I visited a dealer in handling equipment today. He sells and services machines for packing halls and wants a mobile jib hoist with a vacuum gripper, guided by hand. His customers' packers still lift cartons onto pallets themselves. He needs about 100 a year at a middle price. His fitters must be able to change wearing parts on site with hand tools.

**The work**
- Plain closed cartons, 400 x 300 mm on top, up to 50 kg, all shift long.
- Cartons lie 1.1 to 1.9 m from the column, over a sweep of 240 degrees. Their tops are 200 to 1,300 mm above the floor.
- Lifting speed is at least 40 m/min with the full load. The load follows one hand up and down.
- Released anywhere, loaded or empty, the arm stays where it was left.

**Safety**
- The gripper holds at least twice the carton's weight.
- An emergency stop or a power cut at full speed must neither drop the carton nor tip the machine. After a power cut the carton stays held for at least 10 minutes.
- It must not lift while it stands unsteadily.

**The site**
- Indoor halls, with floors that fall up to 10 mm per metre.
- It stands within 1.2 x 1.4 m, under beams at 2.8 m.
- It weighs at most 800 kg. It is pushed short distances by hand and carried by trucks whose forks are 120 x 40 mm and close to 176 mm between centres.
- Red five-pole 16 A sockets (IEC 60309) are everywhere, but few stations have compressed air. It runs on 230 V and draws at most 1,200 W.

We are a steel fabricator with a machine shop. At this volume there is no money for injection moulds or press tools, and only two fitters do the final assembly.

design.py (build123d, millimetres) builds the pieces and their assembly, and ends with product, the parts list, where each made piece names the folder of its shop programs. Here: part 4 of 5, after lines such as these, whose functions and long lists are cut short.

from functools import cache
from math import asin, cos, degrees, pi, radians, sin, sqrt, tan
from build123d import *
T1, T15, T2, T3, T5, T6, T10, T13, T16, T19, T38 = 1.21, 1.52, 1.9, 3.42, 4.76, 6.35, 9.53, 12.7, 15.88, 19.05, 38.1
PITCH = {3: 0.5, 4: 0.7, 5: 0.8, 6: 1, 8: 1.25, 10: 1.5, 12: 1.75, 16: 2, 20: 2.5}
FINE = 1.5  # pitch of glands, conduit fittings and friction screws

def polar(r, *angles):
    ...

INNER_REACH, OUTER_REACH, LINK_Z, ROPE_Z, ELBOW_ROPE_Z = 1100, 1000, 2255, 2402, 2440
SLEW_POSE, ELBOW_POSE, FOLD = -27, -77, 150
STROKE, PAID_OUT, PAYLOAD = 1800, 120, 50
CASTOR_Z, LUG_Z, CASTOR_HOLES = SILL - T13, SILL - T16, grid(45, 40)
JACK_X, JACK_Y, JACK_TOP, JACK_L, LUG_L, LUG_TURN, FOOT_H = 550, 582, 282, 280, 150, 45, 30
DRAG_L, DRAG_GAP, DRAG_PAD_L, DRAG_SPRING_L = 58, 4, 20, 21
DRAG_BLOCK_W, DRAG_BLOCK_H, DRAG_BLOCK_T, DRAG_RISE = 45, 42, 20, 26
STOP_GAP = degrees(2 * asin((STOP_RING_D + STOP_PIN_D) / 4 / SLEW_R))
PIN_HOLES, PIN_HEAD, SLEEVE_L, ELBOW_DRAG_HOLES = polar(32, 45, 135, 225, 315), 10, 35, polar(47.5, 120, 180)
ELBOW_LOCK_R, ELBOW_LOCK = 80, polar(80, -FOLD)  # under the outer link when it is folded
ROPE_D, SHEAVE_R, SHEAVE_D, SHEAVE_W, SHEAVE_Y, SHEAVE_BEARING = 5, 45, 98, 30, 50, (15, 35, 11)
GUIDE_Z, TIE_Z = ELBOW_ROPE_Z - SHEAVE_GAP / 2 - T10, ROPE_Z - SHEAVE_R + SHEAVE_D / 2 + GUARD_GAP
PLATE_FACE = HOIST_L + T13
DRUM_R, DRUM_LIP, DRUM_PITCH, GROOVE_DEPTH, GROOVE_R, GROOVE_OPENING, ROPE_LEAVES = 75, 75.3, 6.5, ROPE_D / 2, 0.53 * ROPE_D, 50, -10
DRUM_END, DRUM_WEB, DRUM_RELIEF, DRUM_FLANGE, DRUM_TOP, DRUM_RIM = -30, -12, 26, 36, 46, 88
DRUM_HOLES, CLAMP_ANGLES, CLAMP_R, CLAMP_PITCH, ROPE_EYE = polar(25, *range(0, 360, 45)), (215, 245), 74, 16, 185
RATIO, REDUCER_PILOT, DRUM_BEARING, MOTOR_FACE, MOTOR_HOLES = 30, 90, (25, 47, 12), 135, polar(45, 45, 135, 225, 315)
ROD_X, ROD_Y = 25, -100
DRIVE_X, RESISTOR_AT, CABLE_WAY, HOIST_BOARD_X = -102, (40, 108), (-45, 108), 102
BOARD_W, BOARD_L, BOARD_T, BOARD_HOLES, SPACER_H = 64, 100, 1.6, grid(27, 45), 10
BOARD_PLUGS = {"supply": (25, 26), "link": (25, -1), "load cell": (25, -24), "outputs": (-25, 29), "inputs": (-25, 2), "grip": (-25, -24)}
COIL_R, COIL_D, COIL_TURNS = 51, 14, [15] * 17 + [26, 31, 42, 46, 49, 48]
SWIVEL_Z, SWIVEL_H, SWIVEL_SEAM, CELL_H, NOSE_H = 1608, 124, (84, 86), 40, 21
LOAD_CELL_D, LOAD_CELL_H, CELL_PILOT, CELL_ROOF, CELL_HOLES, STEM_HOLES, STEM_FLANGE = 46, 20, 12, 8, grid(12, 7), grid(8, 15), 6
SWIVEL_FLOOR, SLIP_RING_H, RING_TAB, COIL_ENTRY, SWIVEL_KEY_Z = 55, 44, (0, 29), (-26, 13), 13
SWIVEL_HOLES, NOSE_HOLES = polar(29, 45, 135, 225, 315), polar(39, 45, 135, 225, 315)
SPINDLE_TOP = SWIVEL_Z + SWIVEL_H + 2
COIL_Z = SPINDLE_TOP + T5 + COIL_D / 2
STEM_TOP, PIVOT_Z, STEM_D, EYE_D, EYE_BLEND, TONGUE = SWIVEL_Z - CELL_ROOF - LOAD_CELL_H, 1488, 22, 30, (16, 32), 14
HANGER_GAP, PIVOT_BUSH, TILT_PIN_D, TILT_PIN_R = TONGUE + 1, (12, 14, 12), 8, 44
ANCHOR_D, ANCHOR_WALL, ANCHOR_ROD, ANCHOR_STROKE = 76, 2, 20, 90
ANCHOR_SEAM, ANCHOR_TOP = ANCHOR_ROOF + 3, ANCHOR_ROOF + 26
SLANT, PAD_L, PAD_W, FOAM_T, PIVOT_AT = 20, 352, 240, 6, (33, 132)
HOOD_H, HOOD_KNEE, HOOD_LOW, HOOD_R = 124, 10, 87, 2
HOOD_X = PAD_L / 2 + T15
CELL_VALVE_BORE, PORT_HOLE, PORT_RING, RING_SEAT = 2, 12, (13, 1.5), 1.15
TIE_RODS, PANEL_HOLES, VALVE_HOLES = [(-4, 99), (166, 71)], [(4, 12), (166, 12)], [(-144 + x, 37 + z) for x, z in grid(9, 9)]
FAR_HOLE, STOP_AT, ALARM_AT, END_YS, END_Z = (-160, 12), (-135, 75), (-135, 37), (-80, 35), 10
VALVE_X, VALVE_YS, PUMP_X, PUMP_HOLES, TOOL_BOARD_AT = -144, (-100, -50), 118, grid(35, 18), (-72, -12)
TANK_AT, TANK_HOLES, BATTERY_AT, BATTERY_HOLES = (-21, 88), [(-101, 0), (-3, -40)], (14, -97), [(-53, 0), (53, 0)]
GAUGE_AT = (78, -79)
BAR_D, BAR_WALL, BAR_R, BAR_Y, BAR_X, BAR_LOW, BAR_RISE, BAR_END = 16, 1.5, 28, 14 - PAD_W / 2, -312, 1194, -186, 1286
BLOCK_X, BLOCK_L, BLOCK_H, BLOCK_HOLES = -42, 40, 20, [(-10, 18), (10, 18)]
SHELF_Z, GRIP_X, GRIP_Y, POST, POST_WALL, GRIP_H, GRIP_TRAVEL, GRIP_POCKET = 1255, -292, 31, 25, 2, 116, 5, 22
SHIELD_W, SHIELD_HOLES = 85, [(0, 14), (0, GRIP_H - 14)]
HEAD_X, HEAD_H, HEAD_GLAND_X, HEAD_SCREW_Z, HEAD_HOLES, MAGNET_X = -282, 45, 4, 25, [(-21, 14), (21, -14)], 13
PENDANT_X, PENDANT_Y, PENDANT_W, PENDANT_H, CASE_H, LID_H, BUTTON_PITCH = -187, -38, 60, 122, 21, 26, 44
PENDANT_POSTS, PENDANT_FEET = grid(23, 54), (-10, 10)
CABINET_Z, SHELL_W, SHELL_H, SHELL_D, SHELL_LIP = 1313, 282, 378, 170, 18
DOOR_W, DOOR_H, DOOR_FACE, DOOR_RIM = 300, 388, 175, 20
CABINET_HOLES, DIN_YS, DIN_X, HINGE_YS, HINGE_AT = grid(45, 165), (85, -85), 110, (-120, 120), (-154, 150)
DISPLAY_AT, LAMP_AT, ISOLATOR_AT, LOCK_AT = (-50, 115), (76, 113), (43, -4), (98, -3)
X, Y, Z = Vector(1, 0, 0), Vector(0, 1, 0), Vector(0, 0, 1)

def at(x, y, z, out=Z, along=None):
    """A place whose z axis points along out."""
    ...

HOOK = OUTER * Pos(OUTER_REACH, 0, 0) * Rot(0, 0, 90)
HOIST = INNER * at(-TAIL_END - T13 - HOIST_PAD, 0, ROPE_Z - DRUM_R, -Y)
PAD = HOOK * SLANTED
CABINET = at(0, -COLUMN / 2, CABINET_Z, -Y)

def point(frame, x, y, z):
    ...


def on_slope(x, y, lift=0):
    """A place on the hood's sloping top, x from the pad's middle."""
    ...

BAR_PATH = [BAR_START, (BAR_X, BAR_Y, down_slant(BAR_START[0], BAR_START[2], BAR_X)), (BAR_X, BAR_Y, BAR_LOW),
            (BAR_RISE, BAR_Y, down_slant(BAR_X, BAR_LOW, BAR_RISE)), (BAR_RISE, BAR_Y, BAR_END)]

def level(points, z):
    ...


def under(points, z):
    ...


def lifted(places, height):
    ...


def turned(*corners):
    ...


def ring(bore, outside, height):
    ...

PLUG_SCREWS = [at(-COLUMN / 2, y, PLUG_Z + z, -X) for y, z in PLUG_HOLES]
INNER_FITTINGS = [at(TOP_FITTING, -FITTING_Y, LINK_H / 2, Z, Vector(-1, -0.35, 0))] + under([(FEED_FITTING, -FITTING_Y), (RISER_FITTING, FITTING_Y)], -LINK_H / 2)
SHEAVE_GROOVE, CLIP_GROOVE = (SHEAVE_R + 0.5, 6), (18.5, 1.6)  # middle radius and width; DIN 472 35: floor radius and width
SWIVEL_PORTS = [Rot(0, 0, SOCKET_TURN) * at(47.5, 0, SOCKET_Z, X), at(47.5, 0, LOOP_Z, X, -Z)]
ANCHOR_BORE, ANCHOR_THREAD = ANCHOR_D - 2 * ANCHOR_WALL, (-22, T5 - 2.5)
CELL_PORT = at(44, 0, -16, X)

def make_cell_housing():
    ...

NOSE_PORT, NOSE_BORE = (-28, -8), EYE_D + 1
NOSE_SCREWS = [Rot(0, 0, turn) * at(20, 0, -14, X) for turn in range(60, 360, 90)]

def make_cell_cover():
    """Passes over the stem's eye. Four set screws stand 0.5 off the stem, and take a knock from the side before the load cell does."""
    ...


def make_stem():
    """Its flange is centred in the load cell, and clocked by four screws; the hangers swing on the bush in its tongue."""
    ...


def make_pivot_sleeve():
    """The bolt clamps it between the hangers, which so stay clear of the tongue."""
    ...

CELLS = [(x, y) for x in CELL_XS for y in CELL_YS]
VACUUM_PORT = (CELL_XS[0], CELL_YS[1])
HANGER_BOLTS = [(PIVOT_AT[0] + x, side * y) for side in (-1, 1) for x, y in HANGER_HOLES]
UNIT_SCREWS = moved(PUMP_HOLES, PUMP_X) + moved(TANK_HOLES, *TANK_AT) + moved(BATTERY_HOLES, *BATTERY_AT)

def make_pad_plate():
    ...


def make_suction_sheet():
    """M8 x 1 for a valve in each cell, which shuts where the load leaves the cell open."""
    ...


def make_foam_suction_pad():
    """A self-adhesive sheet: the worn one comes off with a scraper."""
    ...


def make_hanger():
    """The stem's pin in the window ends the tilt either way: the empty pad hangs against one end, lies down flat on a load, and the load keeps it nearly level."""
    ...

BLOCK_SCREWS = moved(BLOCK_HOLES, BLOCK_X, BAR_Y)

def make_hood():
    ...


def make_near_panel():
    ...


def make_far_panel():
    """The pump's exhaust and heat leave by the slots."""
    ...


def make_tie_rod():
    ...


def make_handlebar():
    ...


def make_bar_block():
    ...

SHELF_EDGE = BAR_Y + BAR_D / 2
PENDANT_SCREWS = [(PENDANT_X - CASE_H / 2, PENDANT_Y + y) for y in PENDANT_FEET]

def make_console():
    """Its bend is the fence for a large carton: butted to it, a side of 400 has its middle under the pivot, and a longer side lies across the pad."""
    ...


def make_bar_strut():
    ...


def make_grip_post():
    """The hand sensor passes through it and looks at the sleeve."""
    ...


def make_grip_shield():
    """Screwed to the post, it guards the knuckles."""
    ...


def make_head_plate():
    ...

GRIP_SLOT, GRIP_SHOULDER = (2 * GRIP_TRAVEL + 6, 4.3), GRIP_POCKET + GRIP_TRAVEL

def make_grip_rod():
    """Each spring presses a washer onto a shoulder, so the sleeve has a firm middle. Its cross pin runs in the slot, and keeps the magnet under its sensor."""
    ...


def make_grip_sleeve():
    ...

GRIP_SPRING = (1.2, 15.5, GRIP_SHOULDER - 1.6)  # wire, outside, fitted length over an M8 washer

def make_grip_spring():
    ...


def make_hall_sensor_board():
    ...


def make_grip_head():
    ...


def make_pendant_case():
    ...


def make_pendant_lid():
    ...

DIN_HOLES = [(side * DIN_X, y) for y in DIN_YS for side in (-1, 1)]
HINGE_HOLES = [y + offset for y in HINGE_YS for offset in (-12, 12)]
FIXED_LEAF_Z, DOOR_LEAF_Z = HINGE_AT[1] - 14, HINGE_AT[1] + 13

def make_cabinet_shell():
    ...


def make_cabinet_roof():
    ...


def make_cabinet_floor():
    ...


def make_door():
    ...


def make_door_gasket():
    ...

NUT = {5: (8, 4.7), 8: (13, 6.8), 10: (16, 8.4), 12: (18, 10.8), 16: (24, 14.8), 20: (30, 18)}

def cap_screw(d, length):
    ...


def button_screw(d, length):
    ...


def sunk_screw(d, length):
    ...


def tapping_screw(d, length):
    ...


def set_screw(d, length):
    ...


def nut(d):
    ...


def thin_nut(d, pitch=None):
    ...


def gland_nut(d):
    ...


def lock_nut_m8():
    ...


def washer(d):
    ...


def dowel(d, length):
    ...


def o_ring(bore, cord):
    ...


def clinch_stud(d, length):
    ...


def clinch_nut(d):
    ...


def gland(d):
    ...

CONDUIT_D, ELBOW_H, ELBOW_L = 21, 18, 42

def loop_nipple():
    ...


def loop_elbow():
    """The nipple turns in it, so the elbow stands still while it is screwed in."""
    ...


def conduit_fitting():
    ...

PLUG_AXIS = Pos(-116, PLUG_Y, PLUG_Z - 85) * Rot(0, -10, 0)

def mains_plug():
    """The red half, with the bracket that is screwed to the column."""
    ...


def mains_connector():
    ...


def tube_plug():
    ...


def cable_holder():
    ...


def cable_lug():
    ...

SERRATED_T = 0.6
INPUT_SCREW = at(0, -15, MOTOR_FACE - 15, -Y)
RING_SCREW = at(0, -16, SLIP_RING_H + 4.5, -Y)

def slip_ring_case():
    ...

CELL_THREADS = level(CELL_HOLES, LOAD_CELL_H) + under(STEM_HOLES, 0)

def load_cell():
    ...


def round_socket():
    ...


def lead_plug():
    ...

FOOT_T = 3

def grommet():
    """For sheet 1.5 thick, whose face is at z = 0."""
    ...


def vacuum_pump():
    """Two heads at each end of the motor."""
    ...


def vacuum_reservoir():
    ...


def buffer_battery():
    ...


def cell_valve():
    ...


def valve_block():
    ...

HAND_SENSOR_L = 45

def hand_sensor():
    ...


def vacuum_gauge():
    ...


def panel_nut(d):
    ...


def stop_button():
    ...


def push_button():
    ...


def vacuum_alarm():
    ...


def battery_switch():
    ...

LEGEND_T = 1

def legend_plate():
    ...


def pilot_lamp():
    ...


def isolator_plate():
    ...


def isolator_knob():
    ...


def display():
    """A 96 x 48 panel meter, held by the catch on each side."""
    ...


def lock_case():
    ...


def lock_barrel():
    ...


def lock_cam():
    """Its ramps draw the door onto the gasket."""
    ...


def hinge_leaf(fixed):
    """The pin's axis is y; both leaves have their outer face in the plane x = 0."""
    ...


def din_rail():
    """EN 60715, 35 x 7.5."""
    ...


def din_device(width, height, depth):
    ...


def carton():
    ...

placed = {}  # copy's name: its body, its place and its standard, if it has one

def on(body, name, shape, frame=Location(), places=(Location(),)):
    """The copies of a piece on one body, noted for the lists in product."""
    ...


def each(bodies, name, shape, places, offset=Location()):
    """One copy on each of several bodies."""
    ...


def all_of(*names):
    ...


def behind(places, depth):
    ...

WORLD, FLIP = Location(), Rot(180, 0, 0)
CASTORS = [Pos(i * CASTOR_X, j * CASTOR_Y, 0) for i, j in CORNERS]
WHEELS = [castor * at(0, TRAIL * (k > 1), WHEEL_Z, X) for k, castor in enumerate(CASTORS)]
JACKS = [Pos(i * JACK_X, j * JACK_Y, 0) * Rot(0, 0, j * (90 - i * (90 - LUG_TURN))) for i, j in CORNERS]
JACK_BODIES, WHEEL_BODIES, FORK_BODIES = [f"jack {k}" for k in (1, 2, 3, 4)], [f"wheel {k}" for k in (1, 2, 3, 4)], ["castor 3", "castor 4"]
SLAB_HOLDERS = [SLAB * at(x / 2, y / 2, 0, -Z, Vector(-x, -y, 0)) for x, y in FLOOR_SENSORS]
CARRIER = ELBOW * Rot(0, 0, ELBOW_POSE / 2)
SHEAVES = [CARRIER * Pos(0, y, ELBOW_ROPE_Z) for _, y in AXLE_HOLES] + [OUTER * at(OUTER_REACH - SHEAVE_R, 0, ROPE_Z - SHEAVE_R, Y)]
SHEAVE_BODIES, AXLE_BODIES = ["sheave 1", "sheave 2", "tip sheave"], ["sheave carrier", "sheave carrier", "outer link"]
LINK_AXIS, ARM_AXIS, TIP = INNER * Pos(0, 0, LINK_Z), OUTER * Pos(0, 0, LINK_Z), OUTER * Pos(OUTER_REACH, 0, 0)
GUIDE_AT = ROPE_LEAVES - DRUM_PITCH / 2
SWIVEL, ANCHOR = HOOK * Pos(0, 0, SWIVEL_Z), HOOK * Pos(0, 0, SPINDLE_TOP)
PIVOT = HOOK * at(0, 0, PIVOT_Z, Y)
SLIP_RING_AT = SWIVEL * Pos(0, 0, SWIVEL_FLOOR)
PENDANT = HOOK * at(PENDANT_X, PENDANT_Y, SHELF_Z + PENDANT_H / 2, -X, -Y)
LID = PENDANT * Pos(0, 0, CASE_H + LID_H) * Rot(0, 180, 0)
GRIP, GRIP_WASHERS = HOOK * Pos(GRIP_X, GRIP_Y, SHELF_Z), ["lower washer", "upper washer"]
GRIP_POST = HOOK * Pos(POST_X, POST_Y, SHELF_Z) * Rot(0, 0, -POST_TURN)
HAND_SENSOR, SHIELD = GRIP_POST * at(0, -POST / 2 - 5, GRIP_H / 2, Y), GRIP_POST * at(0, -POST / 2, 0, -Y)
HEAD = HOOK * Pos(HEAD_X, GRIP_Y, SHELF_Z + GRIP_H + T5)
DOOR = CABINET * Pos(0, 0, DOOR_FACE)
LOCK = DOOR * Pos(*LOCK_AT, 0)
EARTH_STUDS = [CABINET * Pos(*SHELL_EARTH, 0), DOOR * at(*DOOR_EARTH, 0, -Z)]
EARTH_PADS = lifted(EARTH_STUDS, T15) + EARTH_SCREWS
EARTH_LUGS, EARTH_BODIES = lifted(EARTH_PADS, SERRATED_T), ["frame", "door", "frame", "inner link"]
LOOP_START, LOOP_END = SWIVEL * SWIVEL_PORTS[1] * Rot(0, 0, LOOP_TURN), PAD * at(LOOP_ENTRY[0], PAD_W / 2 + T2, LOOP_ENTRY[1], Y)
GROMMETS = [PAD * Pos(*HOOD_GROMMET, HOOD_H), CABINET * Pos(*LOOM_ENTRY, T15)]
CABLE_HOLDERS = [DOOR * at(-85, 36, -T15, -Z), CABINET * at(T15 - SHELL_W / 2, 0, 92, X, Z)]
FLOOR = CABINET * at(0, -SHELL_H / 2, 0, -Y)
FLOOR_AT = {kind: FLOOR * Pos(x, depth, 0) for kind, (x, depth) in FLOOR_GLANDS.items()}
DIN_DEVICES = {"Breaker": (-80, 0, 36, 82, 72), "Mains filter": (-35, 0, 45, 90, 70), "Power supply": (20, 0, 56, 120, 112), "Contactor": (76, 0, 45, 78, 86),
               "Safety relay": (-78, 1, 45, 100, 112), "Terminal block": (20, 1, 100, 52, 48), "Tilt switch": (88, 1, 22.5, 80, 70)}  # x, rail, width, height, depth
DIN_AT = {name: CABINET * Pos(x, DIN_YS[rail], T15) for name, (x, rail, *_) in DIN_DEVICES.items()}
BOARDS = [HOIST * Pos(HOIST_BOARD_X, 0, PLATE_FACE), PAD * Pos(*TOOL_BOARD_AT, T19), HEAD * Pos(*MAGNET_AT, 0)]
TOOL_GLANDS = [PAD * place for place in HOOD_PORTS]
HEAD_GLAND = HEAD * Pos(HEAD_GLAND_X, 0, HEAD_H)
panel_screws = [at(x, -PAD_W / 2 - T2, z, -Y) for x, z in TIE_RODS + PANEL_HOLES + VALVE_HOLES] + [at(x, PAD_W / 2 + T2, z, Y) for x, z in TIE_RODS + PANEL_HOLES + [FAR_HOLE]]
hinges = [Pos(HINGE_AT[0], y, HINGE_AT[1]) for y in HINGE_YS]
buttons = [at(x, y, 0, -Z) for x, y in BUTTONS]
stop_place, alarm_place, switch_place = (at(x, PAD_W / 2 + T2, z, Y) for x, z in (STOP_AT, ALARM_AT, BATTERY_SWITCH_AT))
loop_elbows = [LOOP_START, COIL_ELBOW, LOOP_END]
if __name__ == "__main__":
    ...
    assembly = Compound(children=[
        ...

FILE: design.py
        *on("swivel", "Slip ring case", slip_ring_case(), SLIP_RING_AT),  # Slip ring case
        *on("swivel", "Ring tab screw with thread lock", cap_screw(4, 10), SLIP_RING_AT * Pos(*RING_TAB, 2)),  # Ring tab screw with thread lock
        *on("swivel", "Service socket", round_socket(), SWIVEL * SWIVEL_PORTS[0]),  # Service socket
        *each(["swivel", "hook", "tool"], "Loop elbow", loop_elbow(), loop_elbows),  # Loop elbow
        *each(["swivel", "hook", "tool"], "Elbow nipple", loop_nipple(), loop_elbows),  # Elbow nipple
        *on("swivel", "Cell housing", make_cell_housing(), SWIVEL),  # Cell housing
        *on("swivel", "Cell housing screw", cap_screw(5, 18), SWIVEL, under(SWIVEL_HOLES, -CELL_ROOF)),  # Cell housing screw
        *on("swivel", "Cell socket", round_socket(), SWIVEL * CELL_PORT * Pos(0, -4, 0)),  # Cell socket
        *on("swivel", "Load cell", load_cell(), HOOK * Pos(0, 0, STEM_TOP)),  # Load cell
        *on("swivel", "Load cell screw", cap_screw(5, 16), SWIVEL, level(CELL_HOLES, 0)),  # Load cell screw
        *on("swivel", "Cell cover", make_cell_cover(), SWIVEL * Pos(0, 0, -CELL_H)),  # Cell cover
        *on("swivel", "Cell cover screw", button_screw(4, 12), SWIVEL, under(NOSE_HOLES, -CELL_H - 5)),  # Cell cover screw
        *on("swivel", "Cell plug", lead_plug(), SWIVEL * at(*NOSE_PORT, -CELL_H - 5, -Z)),  # Cell plug
        *on("swivel", "Stem", make_stem(), HOOK * Pos(0, 0, PIVOT_Z)),  # Stem
        *on("swivel", "Stem screw", cap_screw(5, 14), HOOK, under(STEM_HOLES, STEM_TOP - STEM_FLANGE)),  # Stem screw
        *on("swivel", "Nose screw", set_screw(5, 8), SWIVEL * Pos(0, 0, -CELL_H), lifted(NOSE_SCREWS, -0.5)),  # Nose screw
        *on("swivel", "Pivot bush", ring(*PIVOT_BUSH), PIVOT * Pos(0, 0, -PIVOT_BUSH[2] / 2)),  # Pivot bush
        *on("swivel", "Tilt pin", dowel(TILT_PIN_D, 24), HOOK * at(0, -12, PIVOT_Z - TILT_PIN_R, Y)),  # Tilt pin

        *on("tool", "Pad plate", make_pad_plate(), PAD),  # Pad plate
        *on("tool", "Suction sheet", make_suction_sheet(), PAD * Pos(0, 0, -T3)),  # Suction sheet
        *on("tool", "Cell valve", cell_valve(), PAD, under(CELLS, -T3)),  # Cell valve
        *on("tool", "Foam suction pad", make_foam_suction_pad(), PAD * Pos(0, 0, -T3 - FOAM_T)),  # Foam suction pad
        *on("tool", "Hanger", make_hanger(), PAD * Pos(PIVOT_AT[0], 0, T19), [WORLD, Rot(0, 0, 180)]),  # Hanger
        *on("tool", "Hanger screw with thread lock", cap_screw(6, 16), PAD, level(HANGER_BOLTS, T19 + T5)),  # Hanger screw with thread lock
        *on("tool", "Pivot sleeve", make_pivot_sleeve(), PIVOT * Pos(0, 0, -HANGER_GAP / 2)),  # Pivot sleeve
        *on("tool", "Stem bolt", cap_screw(8, 40), PIVOT * at(0, 0, -HANGER_GAP / 2 - T5, -Z)),  # Stem bolt
        *on("tool", "Stem nut", lock_nut_m8(), PIVOT * Pos(0, 0, HANGER_GAP / 2 + T5)),  # Stem nut
        *on("tool", "Vacuum pump", vacuum_pump(), PAD * Pos(PUMP_X, 0, T19)),  # Vacuum pump
        *on("tool", "Vacuum reservoir", vacuum_reservoir(), PAD * Pos(*TANK_AT, T19)),  # Vacuum reservoir
        *on("tool", "Buffer battery", buffer_battery(), PAD * Pos(*BATTERY_AT, T19)),  # Buffer battery
        *on("tool", "Pump screw with thread lock", cap_screw(4, 10), PAD, level(UNIT_SCREWS, T19 + FOOT_T)),  # Pump screw with thread lock
        *on("tool", "Vacuum valve block", valve_block(), PAD * Pos(VALVE_X, 0, T19)),  # Vacuum valve block
        *on("tool", "Port ring", o_ring(*PORT_RING), PAD * Pos(*VACUUM_PORT, T19 - RING_SEAT / 2)),  # Port ring
        *on("tool", "Valve screw", cap_screw(4, 40), PAD, level([(VALVE_X, y) for y in VALVE_YS], T19 + 32)),  # Valve screw
        *on("tool", "Hood", make_hood(), PAD),  # Hood
        *on("tool", "Hood screw", button_screw(6, 12), PAD, [at(HOOD_X, y, END_Z, X) for y in END_YS]),  # Hood screw
        *on("tool", "Near panel", make_near_panel(), PAD * at(0, -PAD_W / 2, 0, -Y)),  # Near panel
        *on("tool", "Far panel", make_far_panel(), PAD * at(0, PAD_W / 2 + T2, 0, -Y)),  # Far panel
        *on("tool", "Tie rod", make_tie_rod(), PAD, [at(x, -PAD_W / 2, z, Y) for x, z in TIE_RODS]),  # Tie rod
        *on("tool", "Panel screw", button_screw(4, 10), PAD, panel_screws),  # Panel screw
        *on("tool", "Vacuum gauge", vacuum_gauge(), PAD * on_slope(*GAUGE_AT)),  # Vacuum gauge
        *on("tool", "Small gland", gland(12), WORLD, TOOL_GLANDS + [HEAD_GLAND]),  # Small gland
        *on("tool", "Small gland nut", gland_nut(12), WORLD, behind(TOOL_GLANDS + [PAD * on_slope(*GAUGE_AT)], T15) + behind([HEAD_GLAND], 3)),  # Small gland nut
        *on("tool", "Stop button", stop_button(), PAD * stop_place),  # Stop button
        *on("tool", "Vacuum alarm", vacuum_alarm(), PAD * alarm_place),  # Vacuum alarm
        *on("tool", "Battery switch", battery_switch(), PAD * switch_place),  # Battery switch
        *each(["tool", "frame"], "Grommet", grommet(), GROMMETS),  # Grommet
        *on("tool", "Console", make_console(), HOOK),  # Console
        *on("tool", "Console screw", button_screw(6, 16), PAD, [at(-HOOD_X - T5, y, END_Z, -X) for y in END_YS]),  # Console screw
        *on("tool", "Handlebar", make_handlebar(), HOOK),  # Handlebar
        *on("tool", "Tube plug", tube_plug(), HOOK, [at(*BAR_PATH[k], (Vector(BAR_PATH[k]) - Vector(BAR_PATH[j])).normalized()) for k, j in ((0, 1), (-1, -2))]),  # Tube plug
        *on("tool", "Bar strut", make_bar_strut(), HOOK * at(-231, SHELF_EDGE, SHELF_Z - T5 - 17, Y, X)),  # Bar strut
        *on("tool", "Bar block", make_bar_block(), PAD * Pos(BLOCK_X, BAR_Y, HOOD_H)),  # Bar block
        *on("tool", "Block screw", cap_screw(4, 25), PAD, level(BLOCK_SCREWS, HOOD_H + BLOCK_H)),  # Block screw
        *on("tool", "Bar set screw", set_screw(5, 8), PAD * at(BLOCK_X, BAR_Y - 16, HOOD_H + BLOCK_H / 2, -Y)),  # Bar set screw
        *on("tool", "Grip post", make_grip_post(), GRIP_POST),  # Grip post
        *on("tool", "Grip shield", make_grip_shield(), SHIELD),  # Grip shield
        *on("tool", "Shield screw", button_screw(3, 6), SHIELD, level(SHIELD_HOLES, T2)),  # Shield screw
        *on("tool", "Hand sensor", hand_sensor(), HAND_SENSOR),  # Hand sensor
        *on("tool", "Sensor nut", thin_nut(8, 1), GRIP_POST, [at(0, side * POST / 2, GRIP_H / 2, Y * side) for side in (-1, 1)]),  # Sensor nut
        *on("tool", "Head plate", make_head_plate(), HEAD * Pos(0, 0, -T5)),  # Head plate
        *on("tool", "Grip rod", make_grip_rod(), GRIP),  # Grip rod
        *on("tool", "Grip rod screw with thread lock", button_screw(5, 16), GRIP, [at(0, 0, -T5, -Z), Pos(0, 0, GRIP_H + T5)]),  # Grip rod screw with thread lock
        *each(GRIP_WASHERS, "Grip spring", make_grip_spring(), [GRIP * Pos(0, 0, z) for z in (0, GRIP_H - GRIP_SPRING[2])]),  # Grip spring
        *each(GRIP_WASHERS, "Grip washer", washer(8), [GRIP * Pos(0, 0, z) for z in (GRIP_SPRING[2], GRIP_H - GRIP_SHOULDER)]),  # Grip washer
        *on("grip", "Grip sleeve", make_grip_sleeve(), GRIP * Pos(0, 0, GRIP_TRAVEL)),  # Grip sleeve
        *on("grip", "Grip magnet", turned((0, 0), (2, 0, 0.4), (2, 25, 0.4), (0, 25)), GRIP * Pos(MAGNET_X, 0, GRIP_H - GRIP_TRAVEL - 12)),  # Grip magnet
        *on("grip", "Grip pin", turned((1.2, -16), (2.04, -16, 0.4), (2.04, 16, 0.4), (1.2, 16)), GRIP * at(0, 0, GRIP_H / 2, Y)),  # Grip pin
        *on("tool", "Hall sensor board", make_hall_sensor_board(), BOARDS[2] * Pos(0, 0, SPACER_H)),  # Hall sensor board
        *on("tool", "Grip head", make_grip_head(), HEAD),  # Grip head
        *on("tool", "Head screw", cap_screw(3, 30), HEAD, level(HEAD_HOLES, HEAD_SCREW_Z)),  # Head screw
        *on("tool", "Pendant case", make_pendant_case(), PENDANT),  # Pendant case
        *on("tool", "Pendant lid", make_pendant_lid(), LID),  # Pendant lid
        *on("tool", "Lid screw", tapping_screw(2.9, 13), LID, under(PENDANT_POSTS, LID_H - 4)),  # Lid screw
        *on("tool", "Pendant screw", tapping_screw(4.2, 16), HOOK, under(PENDANT_SCREWS, SHELF_Z - T5)),  # Pendant screw
        *on("tool", "Push button", push_button(), LID, buttons),  # Push button
        *on("tool", "Button nut", panel_nut(16), LID, behind(buttons, 3)),  # Button nut
        *on("tool", "Carton", carton(), PAD * Pos(15, 0, -T3 - FOAM_T)),  # Carton

        *on("frame", "Cabinet shell", make_cabinet_shell(), CABINET),  # Cabinet shell
        *on("frame", "Cabinet roof", make_cabinet_roof(), CABINET * at(0, SHELL_H / 2, 0, -Y)),  # Cabinet roof
        *on("frame", "Cabinet floor", make_cabinet_floor(), FLOOR * Pos(0, 0, -T15)),  # Cabinet floor
        *on("frame", "Cabinet screw", button_screw(6, 10), CABINET, level(CABINET_HOLES, T15)),  # Cabinet screw
        *on("frame", "Rail clinch nut", clinch_nut(5), CABINET, under(DIN_HOLES, 0)),  # Rail clinch nut
        *on("frame", "DIN rail", din_rail(), CABINET, level([(0, y) for y in DIN_YS], T15)),  # DIN rail
        *on("frame", "DIN rail screw", button_screw(5, 8), CABINET, level(DIN_HOLES, T15 + 1)),  # DIN rail screw
        *on("frame", "Breaker", din_device(*DIN_DEVICES["Breaker"][2:]), DIN_AT["Breaker"]),  # Breaker
        *on("frame", "Mains filter", din_device(*DIN_DEVICES["Mains filter"][2:]), DIN_AT["Mains filter"]),  # Mains filter
        *on("frame", "Power supply", din_device(*DIN_DEVICES["Power supply"][2:]), DIN_AT["Power supply"]),  # Power supply
        *on("frame", "Contactor", din_device(*DIN_DEVICES["Contactor"][2:]), DIN_AT["Contactor"]),  # Contactor
        *on("frame", "Safety relay", din_device(*DIN_DEVICES["Safety relay"][2:]), DIN_AT["Safety relay"]),  # Safety relay
        *on("frame", "Terminal block", din_device(*DIN_DEVICES["Terminal block"][2:]), DIN_AT["Terminal block"]),  # Terminal block
        *on("frame", "Tilt switch", din_device(*DIN_DEVICES["Tilt switch"][2:]), DIN_AT["Tilt switch"]),  # Tilt switch
        *on("frame", "Floor gland", gland(16), WORLD, [FLOOR_AT["mains"], FLOOR_AT["signal"]]),  # Floor gland
        *on("frame", "Floor gland nut", gland_nut(16), WORLD, behind([FLOOR_AT["mains"], FLOOR_AT["signal"]], T15)),  # Floor gland nut
        *on("frame", "Conduit fitting", conduit_fitting(), FLOOR_AT["conduit"]),  # Conduit fitting
        *each(["frame", "tool"], "Large gland nut", gland_nut(20), behind([FLOOR_AT["conduit"]], T15) + behind([LOOP_END], T2)),  # Large gland nut
        *on("frame", "Mains plug", mains_plug()),  # Mains plug
        *on("frame", "Mains connector", mains_connector(), PLUG_AXIS),  # Mains connector
        *on("frame", "Plug screw", button_screw(5, 12), WORLD, lifted(PLUG_SCREWS, 5)),  # Plug screw
        *on("frame", "Fixed hinge leaf", hinge_leaf(True), CABINET, hinges),  # Fixed hinge leaf
        *on("door", "Door hinge leaf", hinge_leaf(False), CABINET, hinges),  # Door hinge leaf
        *on("frame", "Shell hinge screw", sunk_screw(4, 16), CABINET, [at(HINGE_AT[0], y, FIXED_LEAF_Z, -X) for y in HINGE_HOLES]),  # Shell hinge screw
        *on("door", "Door hinge screw", sunk_screw(4, 8), CABINET, [at(HINGE_AT[0], y, DOOR_LEAF_Z, -X) for y in HINGE_HOLES]),  # Door hinge screw
        *on("frame", "Clinch nut", clinch_nut(4), CABINET, [at(T15 - SHELL_W / 2, y, FIXED_LEAF_Z, X) for y in HINGE_HOLES]),  # Clinch nut
        *on("door", "Clinch nut", clinch_nut(4), CABINET, [at(T15 - DOOR_W / 2, y, DOOR_LEAF_Z, X) for y in HINGE_HOLES]),  # Clinch nut
        *on("tool", "Clinch nut", clinch_nut(4), PAD, under(BLOCK_SCREWS, HOOD_H - T15)),  # Clinch nut
        *on("door", "Door", make_door(), DOOR),  # Door
        *on("door", "Door gasket", make_door_gasket(), DOOR * Pos(0, 0, -T15 - 5)),  # Door gasket
        *each(["door"] + ["frame"] * 5, "Cable holder", cable_holder(), CABLE_HOLDERS + SLAB_HOLDERS),  # Cable holder
        *each(["frame", "door"], "Earth stud", clinch_stud(5, 12), EARTH_STUDS),  # Earth stud
        *each(EARTH_BODIES, "Earth washer", ring(5.3, 10, SERRATED_T), EARTH_PADS),  # Earth washer
        *each(EARTH_BODIES, "Earth lug", cable_lug(), EARTH_LUGS),  # Earth lug
        *each(EARTH_BODIES[:2], "Earth nut", nut(5), lifted(EARTH_LUGS[:2], 0.8)),  # Earth nut
        *each(EARTH_BODIES[2:], "Earth screw", cap_screw(5, 10), lifted(EARTH_LUGS[2:], 0.8)),  # Earth screw
        *on("door", "Display", display(), DOOR * Pos(*DISPLAY_AT, 0)),  # Display
        *on("door", "Legend plate", legend_plate(), DOOR * Pos(*LAMP_AT, 0)),  # Legend plate
        *on("door", "Pilot lamp", pilot_lamp(), DOOR * Pos(*LAMP_AT, LEGEND_T)),  # Pilot lamp
        *on("door", "Isolator", isolator_plate(), DOOR * Pos(*ISOLATOR_AT, 0)),  # Isolator
        *on("door", "Isolator knob", isolator_knob(), DOOR * Pos(*ISOLATOR_AT, 8)),  # Isolator knob
        *on("door", "Lock case", lock_case(), LOCK),  # Lock case
        *on("door", "Panel nut", panel_nut(22), DOOR, under([LAMP_AT, ISOLATOR_AT, LOCK_AT], -T15)),  # Panel nut
        *on("tool", "Panel nut", panel_nut(22), PAD, behind([stop_place, alarm_place, switch_place], T2)),  # Panel nut
        *on("lock", "Lock barrel", lock_barrel(), LOCK),  # Lock barrel
        *on("lock", "Lock cam", lock_cam(), LOCK),  # Lock cam
        *on("lock", "Cam screw", button_screw(5, 8), LOCK * at(0, 0, -15.1, -Z)),  # Cam screw
    ])

    # ------------------------------------------------------------ product

    WHITE, ORANGE, BLACK, BLUE_GREY, TOOL_GREY = "#d3d6cd paint", "#d9481c paint", "#1b1b1d paint", "#93a6a6 paint", "#a3b1a8 paint"
    S235, S355, C45, DC01, AL, ACETAL = "mild steel S235", "structural steel S355", "steel C45", "steel DC01", "aluminium 6061-T6", "acetal (POM)"
    MADE = [
        (S235, WHITE, "Deck plate, Ballast slab, End skirt, Side skirt, Cross tube, Fork pocket, Castor pad, Jack lug, Crossbar, Rail foot, Foot flange, Gusset, "
                      "Slew flange, Friction block, Stop pin, Hoist seat, Link flange, Upper fork plate, Lower fork plate, Buffer plate, End cap, Cheek, Tie plate, Collar plate, Guide plate, Keeper plate"),
        (S355, WHITE, "Push rail, Column, Slew hub, Inner tube, Tail tube, Fork web, Elbow hub, Outer tube"),
        (S355, "steel", "Slew spindle"),
        (C45, "blackened steel", "Elbow pin, Elbow sleeve, Sheave axle, Tip axle, Sheave spacer, Drum, Drum shaft, Swivel spindle, Bearing spacer, Anchor plug, Anchor rod, Anchor piston"),
        (C45, "zinc steel", "Stop sleeve, Friction screw, Rope clamp"),
        (C45, TOOL_GREY, "Stem"),
        (S235, TOOL_GREY, "Hanger, Console, Handlebar, Bar strut, Grip post, Head plate"),
        (S235, BLACK, "Coil plate, Anchor tube, Anchor cap"),
        (S235, "blackened steel", "Drum flange"),
        (DC01, BLUE_GREY, "Cabinet shell, Cabinet roof, Cabinet floor, Door"),
        (DC01, TOOL_GREY, "Hood, Near panel, Far panel, Grip shield"),
        ("stainless steel 303", "stainless steel", "Jack foot, Guide rod, Grip rod, Pivot sleeve"),
        ("spring steel", "steel", "Grip spring, Anchor spring"),
        ("phosphor bronze", "bronze", "Carrier hub"),
        ("phenolic laminate", "#6b4a2b plastic", "Friction pad"),
        ("aluminium A356", ORANGE, "Hoist body"),
        (AL, "#d8523c paint", "Tip collar"),
        (AL, TOOL_GREY, "Bar block"),
        (AL, "aluminium", "Motor plate, Bearing plate, Pad plate, Suction sheet, Tie rod"),
        (AL, "#141416 anodised aluminium", "Swivel housing, Cell housing, Cell cover"),
        ("aluminium 5052-H32", "aluminium", "Rating plate"),
        (ACETAL, "#19191b plastic", "Hub cap, Sheave, Rope guard, Rope bush, Rope guide, Port insert"),
        (ACETAL, "#9aa8a0 plastic", "Grip sleeve"),
        ("ABS V0", "#3b3d42 plastic", "Motor cover, End cover"),
        ("PA12", "#c4240e paint", "Grip head"),
        ("PA12", "#f06a0c paint", "Pendant lid"),
        ("PA12", "#141416 plastic", "Pendant case"),
        ("foam", "black foam", "Foam suction pad, Door gasket"),
        ("FR4", "green plastic", "Control board, Hall sensor board"),
    ]

    def thread(male, d, pitch, start, end, *places):
        return [{"male": male, "d": d, "pitch": pitch, "from": point(place, 0, 0, start), "to": point(place, 0, 0, end)} for place in places or [WORLD]]

    def unit(name, finish, grams, material="steel", *threads):
        return {"bought": name, "finish": finish, "grams": grams, "material": material, **({"threads": sum(threads, [])} if threads else {})}

    MOTOR = "AC servo motor 80 flange 230 V 750 W 3000 rpm 2.39 N m, absolute encoder, spring-applied brake 24 V 3.2 N m with varistor"
    REDUCER_TORQUE, TORQUE_LIMIT = 130, 80
    REDUCER = f"planetary gearbox size 90, flange output, {RATIO}:1, {REDUCER_TORQUE} N m"
    FIXED_CASTOR, SWIVEL_CASTOR = "fixed castor 125 x 50, polyurethane tyre, 400 kg", "swivel castor 125 x 50, polyurethane tyre, 400 kg"
    PLUG, HINGE, LOCK_UNIT = "industrial plug IEC 60309 400 V 16 A 5-pole with holder", "butt hinge 40 x 43, 180 degrees", "quarter-turn cabinet lock, 22 hole"
    SLIP_RING, ISOLATOR = "through-bore slip ring 20 x 42, 10 ways 24 V 10 A", "rotary isolator switch 3-pole 400 V 20 A"
    SWIVEL_ELBOW, CAM_SWITCH = "swivelling elbow cable gland M20", "geared cam limit switch 5:1, two adjustable cams, 24 V 3 A, positive break"
    BLACK_PLASTIC, GREY_PLASTIC = "#161617 plastic", "#c9cbcf plastic"
    BOUGHT = {
        "Fixed castor": unit(FIXED_CASTOR, "zinc steel", 1100), "Front wheel": unit(FIXED_CASTOR, "#cfcb86 plastic", 900, "polyurethane"),
        "Castor plate": unit(SWIVEL_CASTOR, "zinc steel", 650), "Castor fork": unit(SWIVEL_CASTOR, "zinc steel", 900),
        "Rear wheel": unit(SWIVEL_CASTOR, "#cfcb86 plastic", 900, "polyurethane"),
        "Slew bearing cone": unit("tapered roller bearing 32012X 60 x 95 x 23", "steel", 390), "Slew bearing cup": unit("tapered roller bearing 32012X 60 x 95 x 23", "steel", 200),
        "Elbow bearing cone": unit("tapered roller bearing 30208 40 x 80 x 19.75", "steel", 290), "Elbow bearing cup": unit("tapered roller bearing 30208 40 x 80 x 19.75", "steel", 140),
        "Slew seal": unit("radial shaft seal 75 x 95 x 10", "black rubber", 40, "rubber NBR"), "Elbow seal": unit("radial shaft seal 50 x 80 x 8", "black rubber", 35, "rubber NBR"),
        "Slew bearing nut": unit("self-locking bearing nut KMK12 M60x2", "steel", 190, "steel", thread(False, 60, 2, 0, 13)),
        "Elbow bearing nut": unit("self-locking bearing nut KMK8 M40x1.5", "steel", 100, "steel", thread(False, 40, 1.5, 0, 11)),
        "Swivel nut": unit("self-locking bearing nut KMK4 M20x1", "steel", 28, "steel", thread(False, 20, 1, 0, 9)),
        "Buffer": unit("rubber buffer 25 x 25 with M8 stud", "black rubber", 25, "rubber NR", thread(True, 8, 1.25, 0, -10)),
        "Stop ring": unit("polyurethane buffer sleeve 25 x 36 x 30", "black rubber", 18, "TPU"),
        "Friction spring": unit("disc spring stack, 14 nested pairs DIN 2093 A12.5, 23.8 free, 1200 N at 21", "steel", 14, "spring steel"),
        "Grip magnet": unit("magnet in a threaded barrel M4 x 25", "stainless steel", 2.2, "stainless steel", thread(True, 4, 0.7, 0, 25)),
        "Grip pin": unit("spring pin ISO 8752 4 x 32", "blackened steel", 2, "spring steel"), "Earth lug": unit("ring terminal M5 for 2.5 mm2", "tin", 1.2, "copper"),
        "Grease nipple": unit("grease nipple DIN 71412 M8", "zinc steel", 6, "steel", thread(True, 8, 1.25, 0, -6)),
        "Sheave circlip": unit("circlip DIN 472 35 x 1.5", "blackened steel", 4, "spring steel"), "Shaft circlip": unit("circlip DIN 471 25 x 1.2", "blackened steel", 2, "spring steel"),
        "Coiled cable": unit("coiled cable 14 mm PUR, 10 cores 24 V 10 A (2 x 2.5 and 8 x 0.5 mm2), extends to 2.6 m", "#33363a plastic", 1400, "copper in polyurethane"),
        "Reducer case": unit(REDUCER, "#2b2d31 paint", 2600, "steel", thread(False, 6, 1, 0, -16, *level(MOTOR_HOLES, MOTOR_FACE))),
        "Reducer output": unit(REDUCER, "steel", 1300, "steel", thread(False, 6, 1, 0, 15, *level(DRUM_HOLES, DRUM_WEB))),
        "Reducer input": unit(REDUCER, "steel", 400, "steel", thread(False, 5, 0.8, 0, -5.5, INPUT_SCREW)),
        "Motor stator": unit(MOTOR, "#202124 paint", 1900), "Motor rotor": unit(MOTOR, "steel", 900),
        "Motor brake": unit(MOTOR, "#55575c paint", 650), "Motor encoder": unit(MOTOR, "#a5261c plastic", 150, "plastic"),
        "Servo drive": unit("servo drive 230 V 750 W, 16 A peak, with safe torque off, quick stop, brake relay, torque limit and travel inhibit inputs", "#30343a plastic", 1300, "aluminium"),
        "Brake resistor": unit("braking resistor 50 ohm 100 W", "aluminium", 120, "aluminium"),
        "Limit switch": unit(CAM_SWITCH, "#e3c21b plastic", 260, "plastic"), "Limit switch shaft": unit(CAM_SWITCH, "stainless steel", 20, "stainless steel"),
        "Floor sensor": unit("ultrasonic distance sensor 24 V 0.5 W, 30 to 250 mm, repeats to 0.5 mm, with switching output", "#2c2e33 plastic", 30, "plastic"),
        "Grommet": unit("rubber grommet for a 16 hole, 10 bore", "black rubber", 1, "rubber EPDM"), "Legend plate": unit("legend plate 30 x 44 for a 22 hole", BLACK_PLASTIC, 1, "plastic"),
        "Pivot bush": unit("plain bush ISO 3547 12 x 14 x 12, steel lined with PTFE", "tin", 3.6), "Tip axle washer": unit("large washer ISO 7093 M8", "zinc steel", 6),
        "Slack rope switch": unit("position switch with sprung roller lever, 24 V 3 A, positive break", "#2c2e33 plastic", 90, "plastic"),
        "Spirit level": unit("screw-on spirit level with two vials, 94 x 42", "#e0c419 plastic", 35, "plastic"),
        "Earth washer": unit("serrated lock washer DIN 6798 A M5", "zinc steel", 0.3, "spring steel"),
        "Board spacer": unit("hexagon spacer M3 x 10, male and female", "brass", 2, "brass", thread(True, 3, 0.5, 0, -4), thread(False, 3, 0.5, SPACER_H, SPACER_H - 7)),
        "Eye bolt": unit("eye bolt DIN 580 M10", "zinc steel", 110, "steel", thread(True, 10, 1.5, 0, -17)),
        "Conduit elbow": unit("conduit elbow M20 for 21 mm conduit", BLACK_PLASTIC, 22, "PA6", thread(True, 20, FINE, 0, -8)),
        "Conduit fitting": unit("conduit fitting M20 for 21 mm conduit", BLACK_PLASTIC, 12, "PA6", thread(True, 20, FINE, 0, -8)),
        "Conduit clip": unit("conduit clip 21 mm", BLACK_PLASTIC, 5, "PA6"),
        **{f"{name} gland nut": unit(f"gland lock nut M{d}x1.5", "nickel", grams, "brass", thread(False, d, FINE, 0, 4))
           for name, d, grams in (("Small", 12, 2.5), ("Floor", 16, 7), ("Large", 20, 9))},
        "Tube plug": unit("ribbed plug for tube 16 x 1.5", BLACK_PLASTIC, 2, "LDPE"), "Cable holder": unit("self-adhesive cable clamp 20 x 34", "white plastic", 2, "PA6"),
        "Coil gland": unit("cable gland M20", BLACK_PLASTIC, 12, "PA6", thread(True, 20, FINE, 0, -8)),
        "Loop elbow": unit(SWIVEL_ELBOW, BLACK_PLASTIC, 11, "PA6"), "Elbow nipple": unit(SWIVEL_ELBOW, BLACK_PLASTIC, 3, "PA6", thread(True, 20, FINE, 0, -6)),
        "Rope stud": unit("swaged stud M12 for 5 mm wire rope, 16 kN", "stainless steel", 60, "stainless steel", thread(True, 12, 1.75, 16, -22)),
        "Slip ring core": unit(SLIP_RING, "brass", 90, "brass", thread(False, 4, 0.7, 0, -6, RING_SCREW)), "Slip ring case": unit(SLIP_RING, "aluminium", 160, "aluminium"),
        "Service socket": unit("panel socket M12, 5 pins", "nickel", 15, "brass", thread(True, 12, FINE, 0, -7)),
        "Cell socket": unit("panel socket M12, 5 pins", BLACK_PLASTIC, 15, "brass", thread(True, 12, FINE, 0, -7)),
        "Cell plug": unit("sensor connector M8, 4 pins", BLACK_PLASTIC, 12, "PA6", thread(True, 8, 1.25, 0, -5)),
        "Load cell": unit("flanged tension load cell 2 kN with amplifier and limit contact, 24 V, four M5 in each face", "stainless steel", 230, "stainless steel", thread(False, 5, 0.8, 0, -10, *CELL_THREADS)),
        "Vacuum pump": unit("four-head brushless diaphragm vacuum pump 24 V 180 W, 180 l/min, -0.7 bar, with enable input", "#3a3c40 paint", 2700, "aluminium"),
        "Vacuum reservoir": unit("vacuum reservoir 0.45 l with feet, -1 bar", "aluminium", 210, "aluminium"),

        "Buffer battery": unit("buffer battery module 24 V 10 A 2.5 Ah, lithium, with charger, fuse, protection, thermistor, on/off input, charged and supply-loss contacts", "#2a4f8f plastic", 550, "plastic"),
        "Battery switch": unit("selector switch 22 mm, two positions, 24 V 3 A", BLACK_PLASTIC, 35, "plastic", thread(True, 22, 1, 0, -14)),
        "Cell valve": unit("self-closing ball valve M8x1 with gauze and 0.6 mm bypass, shuts at 6 l/min", "brass", 2.5, "brass", thread(True, 8, 1, 0, -5)),
        "Vacuum alarm": unit("sounder with lamp 22 mm, 24 V 0.5 W, 85 dB", "#d08a12 plastic", 25, "plastic", thread(True, 22, 1, 0, -14)),
        "Hand sensor": unit("infrared proximity sensor M8, 24 V, 40 mm with background suppression", "nickel", 14, "brass", thread(True, 8, 1, 0, HAND_SENSOR_L - 6)),
        "Vacuum valve block": unit("vacuum manifold with filter, check valve, three vacuum switches and latching 3/2 valve 24 V 3 W, vacuum-piloted, 10 mm bore", "aluminium", 420, "aluminium",
                                   thread(False, 4, 0.7, 0, -10, *[at(x - VALVE_X, -PAD_W / 2, z - T19, -Y) for x, z in VALVE_HOLES])),
        "Vacuum gauge": unit("vacuum gauge 26 mm, -1 bar", "chrome", 40, "brass", thread(True, 12, FINE, 0, -9)),
        "Stop button": unit("emergency stop button 22 mm, two break contacts 24 V 3 A, twist to release", "#c81a12 plastic", 45, "plastic", thread(True, 22, 1, 0, -14)),
        "Push button": unit("push button 16 mm, 24 V 1 A", GREY_PLASTIC, 12, "plastic", thread(True, 16, 1, 0, -14)),
        "Button nut": unit("panel nut M16x1", BLACK_PLASTIC, 2, "PA6", thread(False, 16, 1, 0, 5)),
        "Panel nut": unit("panel nut M22x1", BLACK_PLASTIC, 3, "PA6", thread(False, 22, 1, 0, 5)),
        "Carton": {**unit("carton 160 x 120 x 140", "#a39468 card", 150, "card"), "prop": True},
        "DIN rail": unit("top hat rail EN 60715 35 x 7.5 x 240", "zinc steel", 85),
        "Breaker": unit("circuit breaker 2-pole 230 V C10", "white plastic", 220, "plastic"), "Mains filter": unit("mains filter 230 V 10 A", "aluminium", 300, "aluminium"),
        "Power supply": unit("power supply 230 V to 24 V 20 A 480 W", "aluminium", 900, "aluminium"), "Contactor": unit("contactor 12 A, coil 24 V", GREY_PLASTIC, 480, "plastic"),
        "Safety relay": unit("safety relay 24 V, two channels, two instant contacts and four delayed by 0.5 s, 6 A", "#e3c21b plastic", 330, "plastic"),
        "Terminal block": unit("terminal block 16 ways 2.5 mm2, with earth and 24 V fuses of 10 A and 4 A", "#8b8f96 plastic", 200, "plastic"),
        "Tilt switch": unit("two-axis tilt switch 24 V, opens at 1.5 degrees", "#2c2e33 plastic", 110, "plastic"),
        "Mains plug": unit(PLUG, "#7d1414 plastic", 220, "PA6"), "Mains connector": unit(PLUG, GREY_PLASTIC, 140, "PA6"),
        "Fixed hinge leaf": unit(HINGE, "zinc steel", 45, "zinc"), "Door hinge leaf": unit(HINGE, "zinc steel", 20, "zinc"),
        "Display": unit("panel display 96 x 48, 24 V 2 W, RS-485", "#17181a plastic", 140, "plastic"),
        "Pilot lamp": unit("pilot lamp 22 mm, 24 V 0.5 W", "#7a1218 plastic", 25, "plastic", thread(True, 22, 1, 0, -14)),
        "Isolator": unit(ISOLATOR, "#e8a912 plastic", 110, "plastic", thread(True, 22, 1, 0, -14)), "Isolator knob": unit(ISOLATOR, "#8c1519 plastic", 25, "plastic"),
        "Lock case": unit(LOCK_UNIT, "chrome", 90, "zinc", thread(True, 22, 1, 0, -12)),
        "Lock barrel": unit(LOCK_UNIT, "blackened steel", 25, "zinc", thread(False, 5, 0.8, -15.1, -5.1)), "Lock cam": unit("cam for quarter-turn lock, 32 long", "zinc steel", 25),
    }
    pieces = {name.rpartition("-")[0]: {"bought": standard} for name, (_, _, standard) in placed.items() if standard}
    pieces |= {name: {"folder": name.lower().replace(" ", "_"), "material": material, "finish": finish} for material, finish, names in MADE for name in names.split(", ")}
    pieces |= BOUGHT
    pieces["Jack screw"]["finish"], pieces["Jack weld nut"]["finish"] = "blackened steel", WHITE
    pieces["Slew lock weld nut"]["finish"] = WHITE
    pieces["Panel screw"]["finish"] = pieces["Plate screw"]["finish"] = pieces["Axle screw"]["finish"] = pieces["Tip axle bolt"]["finish"] = "zinc steel"
    pieces["Shield screw"]["finish"] = pieces["Anchor screw"]["finish"] = "blackened steel"
    pieces["Small gland"]["finish"] = pieces["Floor gland"]["finish"] = BLACK_PLASTIC
    pieces["Friction screw"]["threads"] = thread(True, 20, FINE, 0, DRAG_L)
    pieces["Anchor plug"]["threads"] = thread(True, 12, PITCH[12], *ANCHOR_THREAD)
    pieces["Swivel spindle"]["threads"] = thread(False, 12, PITCH[12], 0, -26, Pos(0, 0, SPINDLE_TOP - SWIVEL_Z))
    pieces["Friction block"]["threads"] = thread(False, 20, FINE, 0, DRAG_BLOCK_T)
    pieces["Lower fork plate"]["threads"] = thread(False, 20, FINE, 0, T16, *level(ELBOW_DRAG_HOLES, 0)) + thread(False, 16, PITCH[16], 0, T16, *level(ELBOW_LOCK, 0))

    def joined(kind, first, *others):
        return [[a, b, kind] for a in all_of(first) for b in all_of(*others)]

    def paired(kind, first, second):
        return [[a, b, kind] for a, b in zip(all_of(*first.split(", ")), all_of(*second.split(", ")))]

    # The welds are MAG fillets and grooves, but for the cabinet's corners, the anchor cap and the handlebar, which are TIG.
    # Every screw of the jib, the hoist and the swivel unit, and the anchor plug, are set with medium thread lock, but for the slew and elbow lock screws; only some say so by name
    joins = [
        *joined("weld", "Deck plate", "Ballast slab", "Cross tube", "End skirt", "Side skirt"), *joined("weld", "Fork pocket", "Cross tube"),
        *paired("weld", "Castor pad", "Cross tube-1, Cross tube-1, Cross tube-2, Cross tube-2"),
        *paired("weld", "Jack lug", "End skirt-1, End skirt-1, End skirt-2, End skirt-2"), *paired("weld", "Jack lug", "Jack weld nut"),
        *paired("weld", "Jack lug", "Cross tube-1, Cross tube-1, Cross tube-2, Cross tube-2"),
        *joined("weld", "Push rail", "Crossbar", "Rail foot"),
        *joined("weld", "Column", "Foot flange", "Gusset", "Slew flange-1"), *joined("weld", "Foot flange", "Gusset"), *joined("weld", "Slew flange-1", "Slew lock weld nut"), *joined("weld", "Slew flange-2", "Slew spindle", "Friction block"),
        *joined("weld", "Slew hub", "Inner tube", "Tail tube"), *joined("weld", "Tail tube", "Hoist seat"), *joined("weld", "Inner tube", "Link flange-1", "Stop pin"),
        *joined("weld", "Fork web", "Link flange-2", "Buffer plate"),
        *[join for side in ("Upper", "Lower") for join in joined("weld", f"{side} fork plate", "Fork web", "Link flange-2", "Buffer plate")],
        *joined("weld", "Outer tube", "Elbow hub", "End cap", "Cheek"), *joined("weld", "Cheek", "Tie plate", "Collar plate"),
        *joined("weld", "Cabinet shell", "Cabinet roof", "Cabinet floor"),
        *joined("weld", "Console", "Grip post", "Bar strut", "Handlebar"), *joined("weld", "Handlebar", "Bar strut"), *joined("weld", "Grip post", "Head plate"),
        *joined("press", "Slew hub", "Slew bearing cup", "Slew seal"), *joined("press", "Cap ring", "Slew hub", "Hub cap"), *paired("press", "Stop sleeve", "Stop ring"),
        *joined("press", "Elbow hub", "Elbow bearing cup", "Elbow seal"),
        *paired("press", "Sheave", "Sheave bearing outer"), *paired("press", "Sheave axle", "Sheave bearing inner"), *paired("snap", "Sheave circlip", "Sheave"),
        *joined("press", "Hoist body", "Plate dowel"), *joined("press", "Bearing plate", "Drum bearing outer"),
        *joined("press", "Drum shaft", "Drum bearing inner"), *paired("snap", "Shaft circlip", "Elbow pin, Drum shaft"), *joined("press", "Rope guide", "Guide pin"),
        *joined("press", "Swivel housing", "Swivel bearing outer"), *joined("press", "Stem", "Pivot bush", "Tilt pin"),
        *joined("weld", "Anchor tube", "Anchor cap"), *joined("press", "Anchor rod", "Anchor piston"), *paired("snap", "Grommet", "Hood, Cabinet shell"),
        *joined("glue", "Suction sheet", "Pad plate", "Foam suction pad"), *joined("press", "Grip sleeve", "Grip pin"), *joined("press", "Handlebar", "Tube plug"),
        *joined("press", "Cabinet shell", "Rail clinch nut"), *paired("press", "Earth stud", "Cabinet shell, Door"),
        *paired("press", "Clinch nut", ", ".join(["Cabinet shell"] * 4 + ["Door"] * 4 + ["Hood"] * 2)),
        *joined("glue", "Door", "Door gasket"), *paired("glue", "Cable holder", "Door, Cabinet shell" + ", Ballast slab" * 4), *joined("snap", "Display", "Door"),
        *[[f"{name}-1", f"DIN rail-{rail + 1}", "snap"] for name, (_, rail, *_) in DIN_DEVICES.items()],
    ]

    def way(frame, vector=Z):
        return tuple(round(v, 6) for v in Vector(point(frame, *vector)) - Vector(point(frame, 0, 0, 0)))

    def joint(name, kind, base, moves, place, limits=None, **more):
        """A joint along the z axis of place."""
        return {"name": name, "type": kind, "on": base, "moves": moves, "at": point(place, 0, 0, 0), "axis": way(place), **({"range": limits} if limits else {}), **more}

    PER_DEGREE = pi * DRUM_R / 180
    LIFT = [-PAID_OUT, STROKE - PAID_OUT]
    DRUM_TURNS = [end / PER_DEGREE for end in LIFT]
    SLEW = [120 + STOP_GAP - 360 - SLEW_POSE, 60 - STOP_GAP - SLEW_POSE]
    ELBOW_RANGE = [-FOLD - ELBOW_POSE, FOLD - ELBOW_POSE]
    JACK_TURNS = (LUG_Z - NUT[20][1] - FOOT_H - 10) * 360 / PITCH[20]
    joints = [
        joint("slew", "hinge", "frame", "inner link", Pos(0, 0, LINK_Z), SLEW, holds_by=["Friction pad-1", "Slew hub-1"]),
        joint("elbow", "hinge", "inner link", "outer link", ARM_AXIS, ELBOW_RANGE, holds_by=["Friction pad-2", "Elbow hub-1"], after={"swivel": 90}),
        joint("sheave carrier", "hinge", "inner link", "sheave carrier", CARRIER * Pos(0, 0, GUIDE_Z)),
        # The range is what the drum holds; over a level floor the pad lands before its end, and load cell and slack rope switch stop the drive
        joint("lift", "cord", "outer link", "rope end", TIP * at(0, 0, ROPE_Z - SHEAVE_R, -Z), LIFT),
        joint("anchor", "slide", "rope end", "hook", ANCHOR * at(0, 0, ANCHOR_SEAM, -Z), [0, ANCHOR_STROKE]),
        joint("swivel", "hinge", "hook", "swivel", SWIVEL),
        joint("tilt", "hinge", "swivel", "tool", PIVOT, [0, 2 * SLANT], holds_by="load"),
        joint("drum", "hinge", "inner link", "drum", HOIST * FLIP, DRUM_TURNS),
        joint("rotor", "hinge", "inner link", "rotor", HOIST * at(0, 0, MOTOR_FACE, -Z)),
        joint("rope guide", "slide", "inner link", "rope guide", HOIST * Pos(0, ROD_Y, GUIDE_AT), [turn * DRUM_PITCH / 360 for turn in DRUM_TURNS]),
        joint("grip", "slide", "tool", "grip", GRIP * Pos(0, 0, GRIP_H / 2), [-GRIP_TRAVEL, GRIP_TRAVEL], holds_by=["Grip washer-1", "Grip sleeve-1"]),
        joint("lower washer", "slide", "tool", "lower washer", GRIP * Pos(0, 0, GRIP_SHOULDER), [-GRIP_TRAVEL, 0]),
        joint("upper washer", "slide", "tool", "upper washer", GRIP * Pos(0, 0, GRIP_H - GRIP_SHOULDER), [0, GRIP_TRAVEL]),
        *[joint(body, "hinge", base, body, place) for body, base, place in zip(SHEAVE_BODIES, AXLE_BODIES, SHEAVES)],
        *[joint(body, "screw", "frame", body, jack * Pos(0, 0, LUG_Z), [0, JACK_TURNS], pitch=PITCH[20], holds_by=[f"Jack lock nut-{k}", f"Jack lug-{k}"])
          for k, (body, jack) in enumerate(zip(JACK_BODIES, JACKS), 1)],
        *[joint(body, "hinge", "frame", body, castor * Pos(0, 0, CASTOR_Z - 10)) for body, castor in zip(FORK_BODIES, CASTORS[2:])],
        *[joint(body, "hinge", base, body, wheel) for body, base, wheel in zip(WHEEL_BODIES, ["frame", "frame", *FORK_BODIES], WHEELS)],
        joint("door", "hinge", "frame", "door", CABINET * at(HINGE_AT[0], 0, HINGE_AT[1], -Y), [0, 180], after={"lock": 90}, holds_by="hand"),
        joint("lock", "hinge", "door", "lock", LOCK, [0, 90], holds_by=["Lock cam-1", "Cabinet shell-1"]),
    ]
    stops = [{"joint": name, "at": end, "between": pair} for name, end, *pair in [
        ("slew", SLEW[0], "Stop pin-1", "Stop ring-2"), ("slew", SLEW[1], "Stop pin-1", "Stop ring-1"),
        ("elbow", ELBOW_RANGE[0], "Outer tube-1", "Buffer-1"), ("elbow", ELBOW_RANGE[1], "Outer tube-1", "Buffer-2"),
        ("anchor", 0, "Anchor rod-1", "Anchor plug-1"), ("anchor", ANCHOR_STROKE, "Anchor rod-1", "Anchor cap-1"),
        ("tilt", 0, "Hanger-1", "Tilt pin-1"), ("tilt", 2 * SLANT, "Hanger-1", "Tilt pin-1"),
        ("grip", -GRIP_TRAVEL, "Grip sleeve-1", "Console-1"), ("grip", GRIP_TRAVEL, "Grip sleeve-1", "Head plate-1"),
        ("lower washer", 0, "Grip washer-1", "Grip rod-1"), ("upper washer", 0, "Grip washer-2", "Grip rod-1"),
        ("door", 180, "Door hinge leaf-1", "Fixed hinge leaf-1"), ("lock", 0, "Lock barrel-1", "Lock case-1"), ("lock", 90, "Lock barrel-1", "Lock case-1"),
        *[(body, JACK_TURNS, f"Foot nut-{k}", f"Jack weld nut-{k}") for k, body in enumerate(JACK_BODIES, 1)]]]

    def run(body, frame, *points):
        return [(body, Vector(point(frame, *p))) for p in points]

    def cable(d, *runs, finish="black rubber"):
        """A cable through runs of points; at each point it heads from the one before to the one after."""
        stations = sum(runs, [])
        spots = [spot for _, spot in stations]
        legs = [(b - a).normalized() for a, b in zip(spots, spots[1:])]
        spans = [(b - a).length for a, b in zip(spots, spots[1:])]
        ways = [legs[0], *((a * q + b * p).normalized() for a, b, p, q in zip(legs, legs[1:], spans, spans[1:])), legs[-1]]
        return {"d": d, "finish": finish, "through": [[body, tuple(spot), tuple(heading)] for (body, spot), heading in zip(stations, ways)]}

    def mouth(body, place, *reaches):
        """Points in line out of a conduit elbow."""
        return run(body, place, *[(ELBOW_L + reach, 0, ELBOW_H) for reach in reaches])

    def through(body, place, *heights):
        return run(body, place, *[(0, 0, height) for height in heights])

    wound = [(*polar(DRUM_R, a)[0], ROPE_LEAVES + (a - 90) * DRUM_PITCH / 360) for a in range(90, 2281, 30)]
    round_guide = [(x, y - SHEAVE_Y, ELBOW_ROPE_Z) for x, y in polar(SHEAVE_GROOVE[0], *(90 - k * ELBOW_POSE / 4 for k in range(2, -3, -1)))]
    over_tip = [(OUTER_REACH - SHEAVE_R + x, 0, ROPE_Z - SHEAVE_R + z) for x, z in polar(SHEAVE_R, 90, 60, 30, 0)]
    COIL_TOP = COIL_Z + sum(COIL_TURNS)
    TOP_ELBOW, FEED_ELBOW, RISER_ELBOW = (LINK_AXIS * place for place in INNER_FITTINGS)

    def plug(board, name, along=0):
        """Down into a plug of the hoist's board (0) or the gripper's (1)."""
        x, y = BOARD_PLUGS[name]
        return run(("inner link", "tool")[board], BOARDS[board], *[(x, y + along, SPACER_H + BOARD_T + z) for z in (16, 6)])

    def over_hinge(k):
        """From the door through both cable holders to the terminals, side by side."""
        door, wall = (run(body, holder, *[(x, 9 - 6 * k, 5) for x in (12, -12)]) for body, holder in zip(("door", "frame"), CABLE_HOLDERS))
        return door + run("frame", CABINET, (-118, 7 + 6 * k, 146)) + wall + run("frame", CABINET, (-108, 6 * k - 17, 60), (-52, 6 * k - 26, 60), (8 * k - 24, -48, 58), (8 * k - 13, DIN_YS[1] + 10, 49.5))

    def lug(k):
        return run(EARTH_BODIES[k], EARTH_LUGS[k], (-15, 0, 2.6), (-22, 0, 4))

    def terminal(x, y, pole):
        """Up at (x, y) beside the servo drive, and over in a half circle into its plugs."""
        start, end = Vector(x, y, PLATE_FACE + 150), Vector(DRIVE_X + 4, pole, PLATE_FACE + 150)
        arch = [(start + end + (start - end) * along + Z * (end - start).length * up) / 2 for along, up in polar(1, 0, 45, 90, 135, 180)]
        return run("inner link", HOIST, *arch, end - Z * 5)

    EARTH = "#9bb52a plastic"
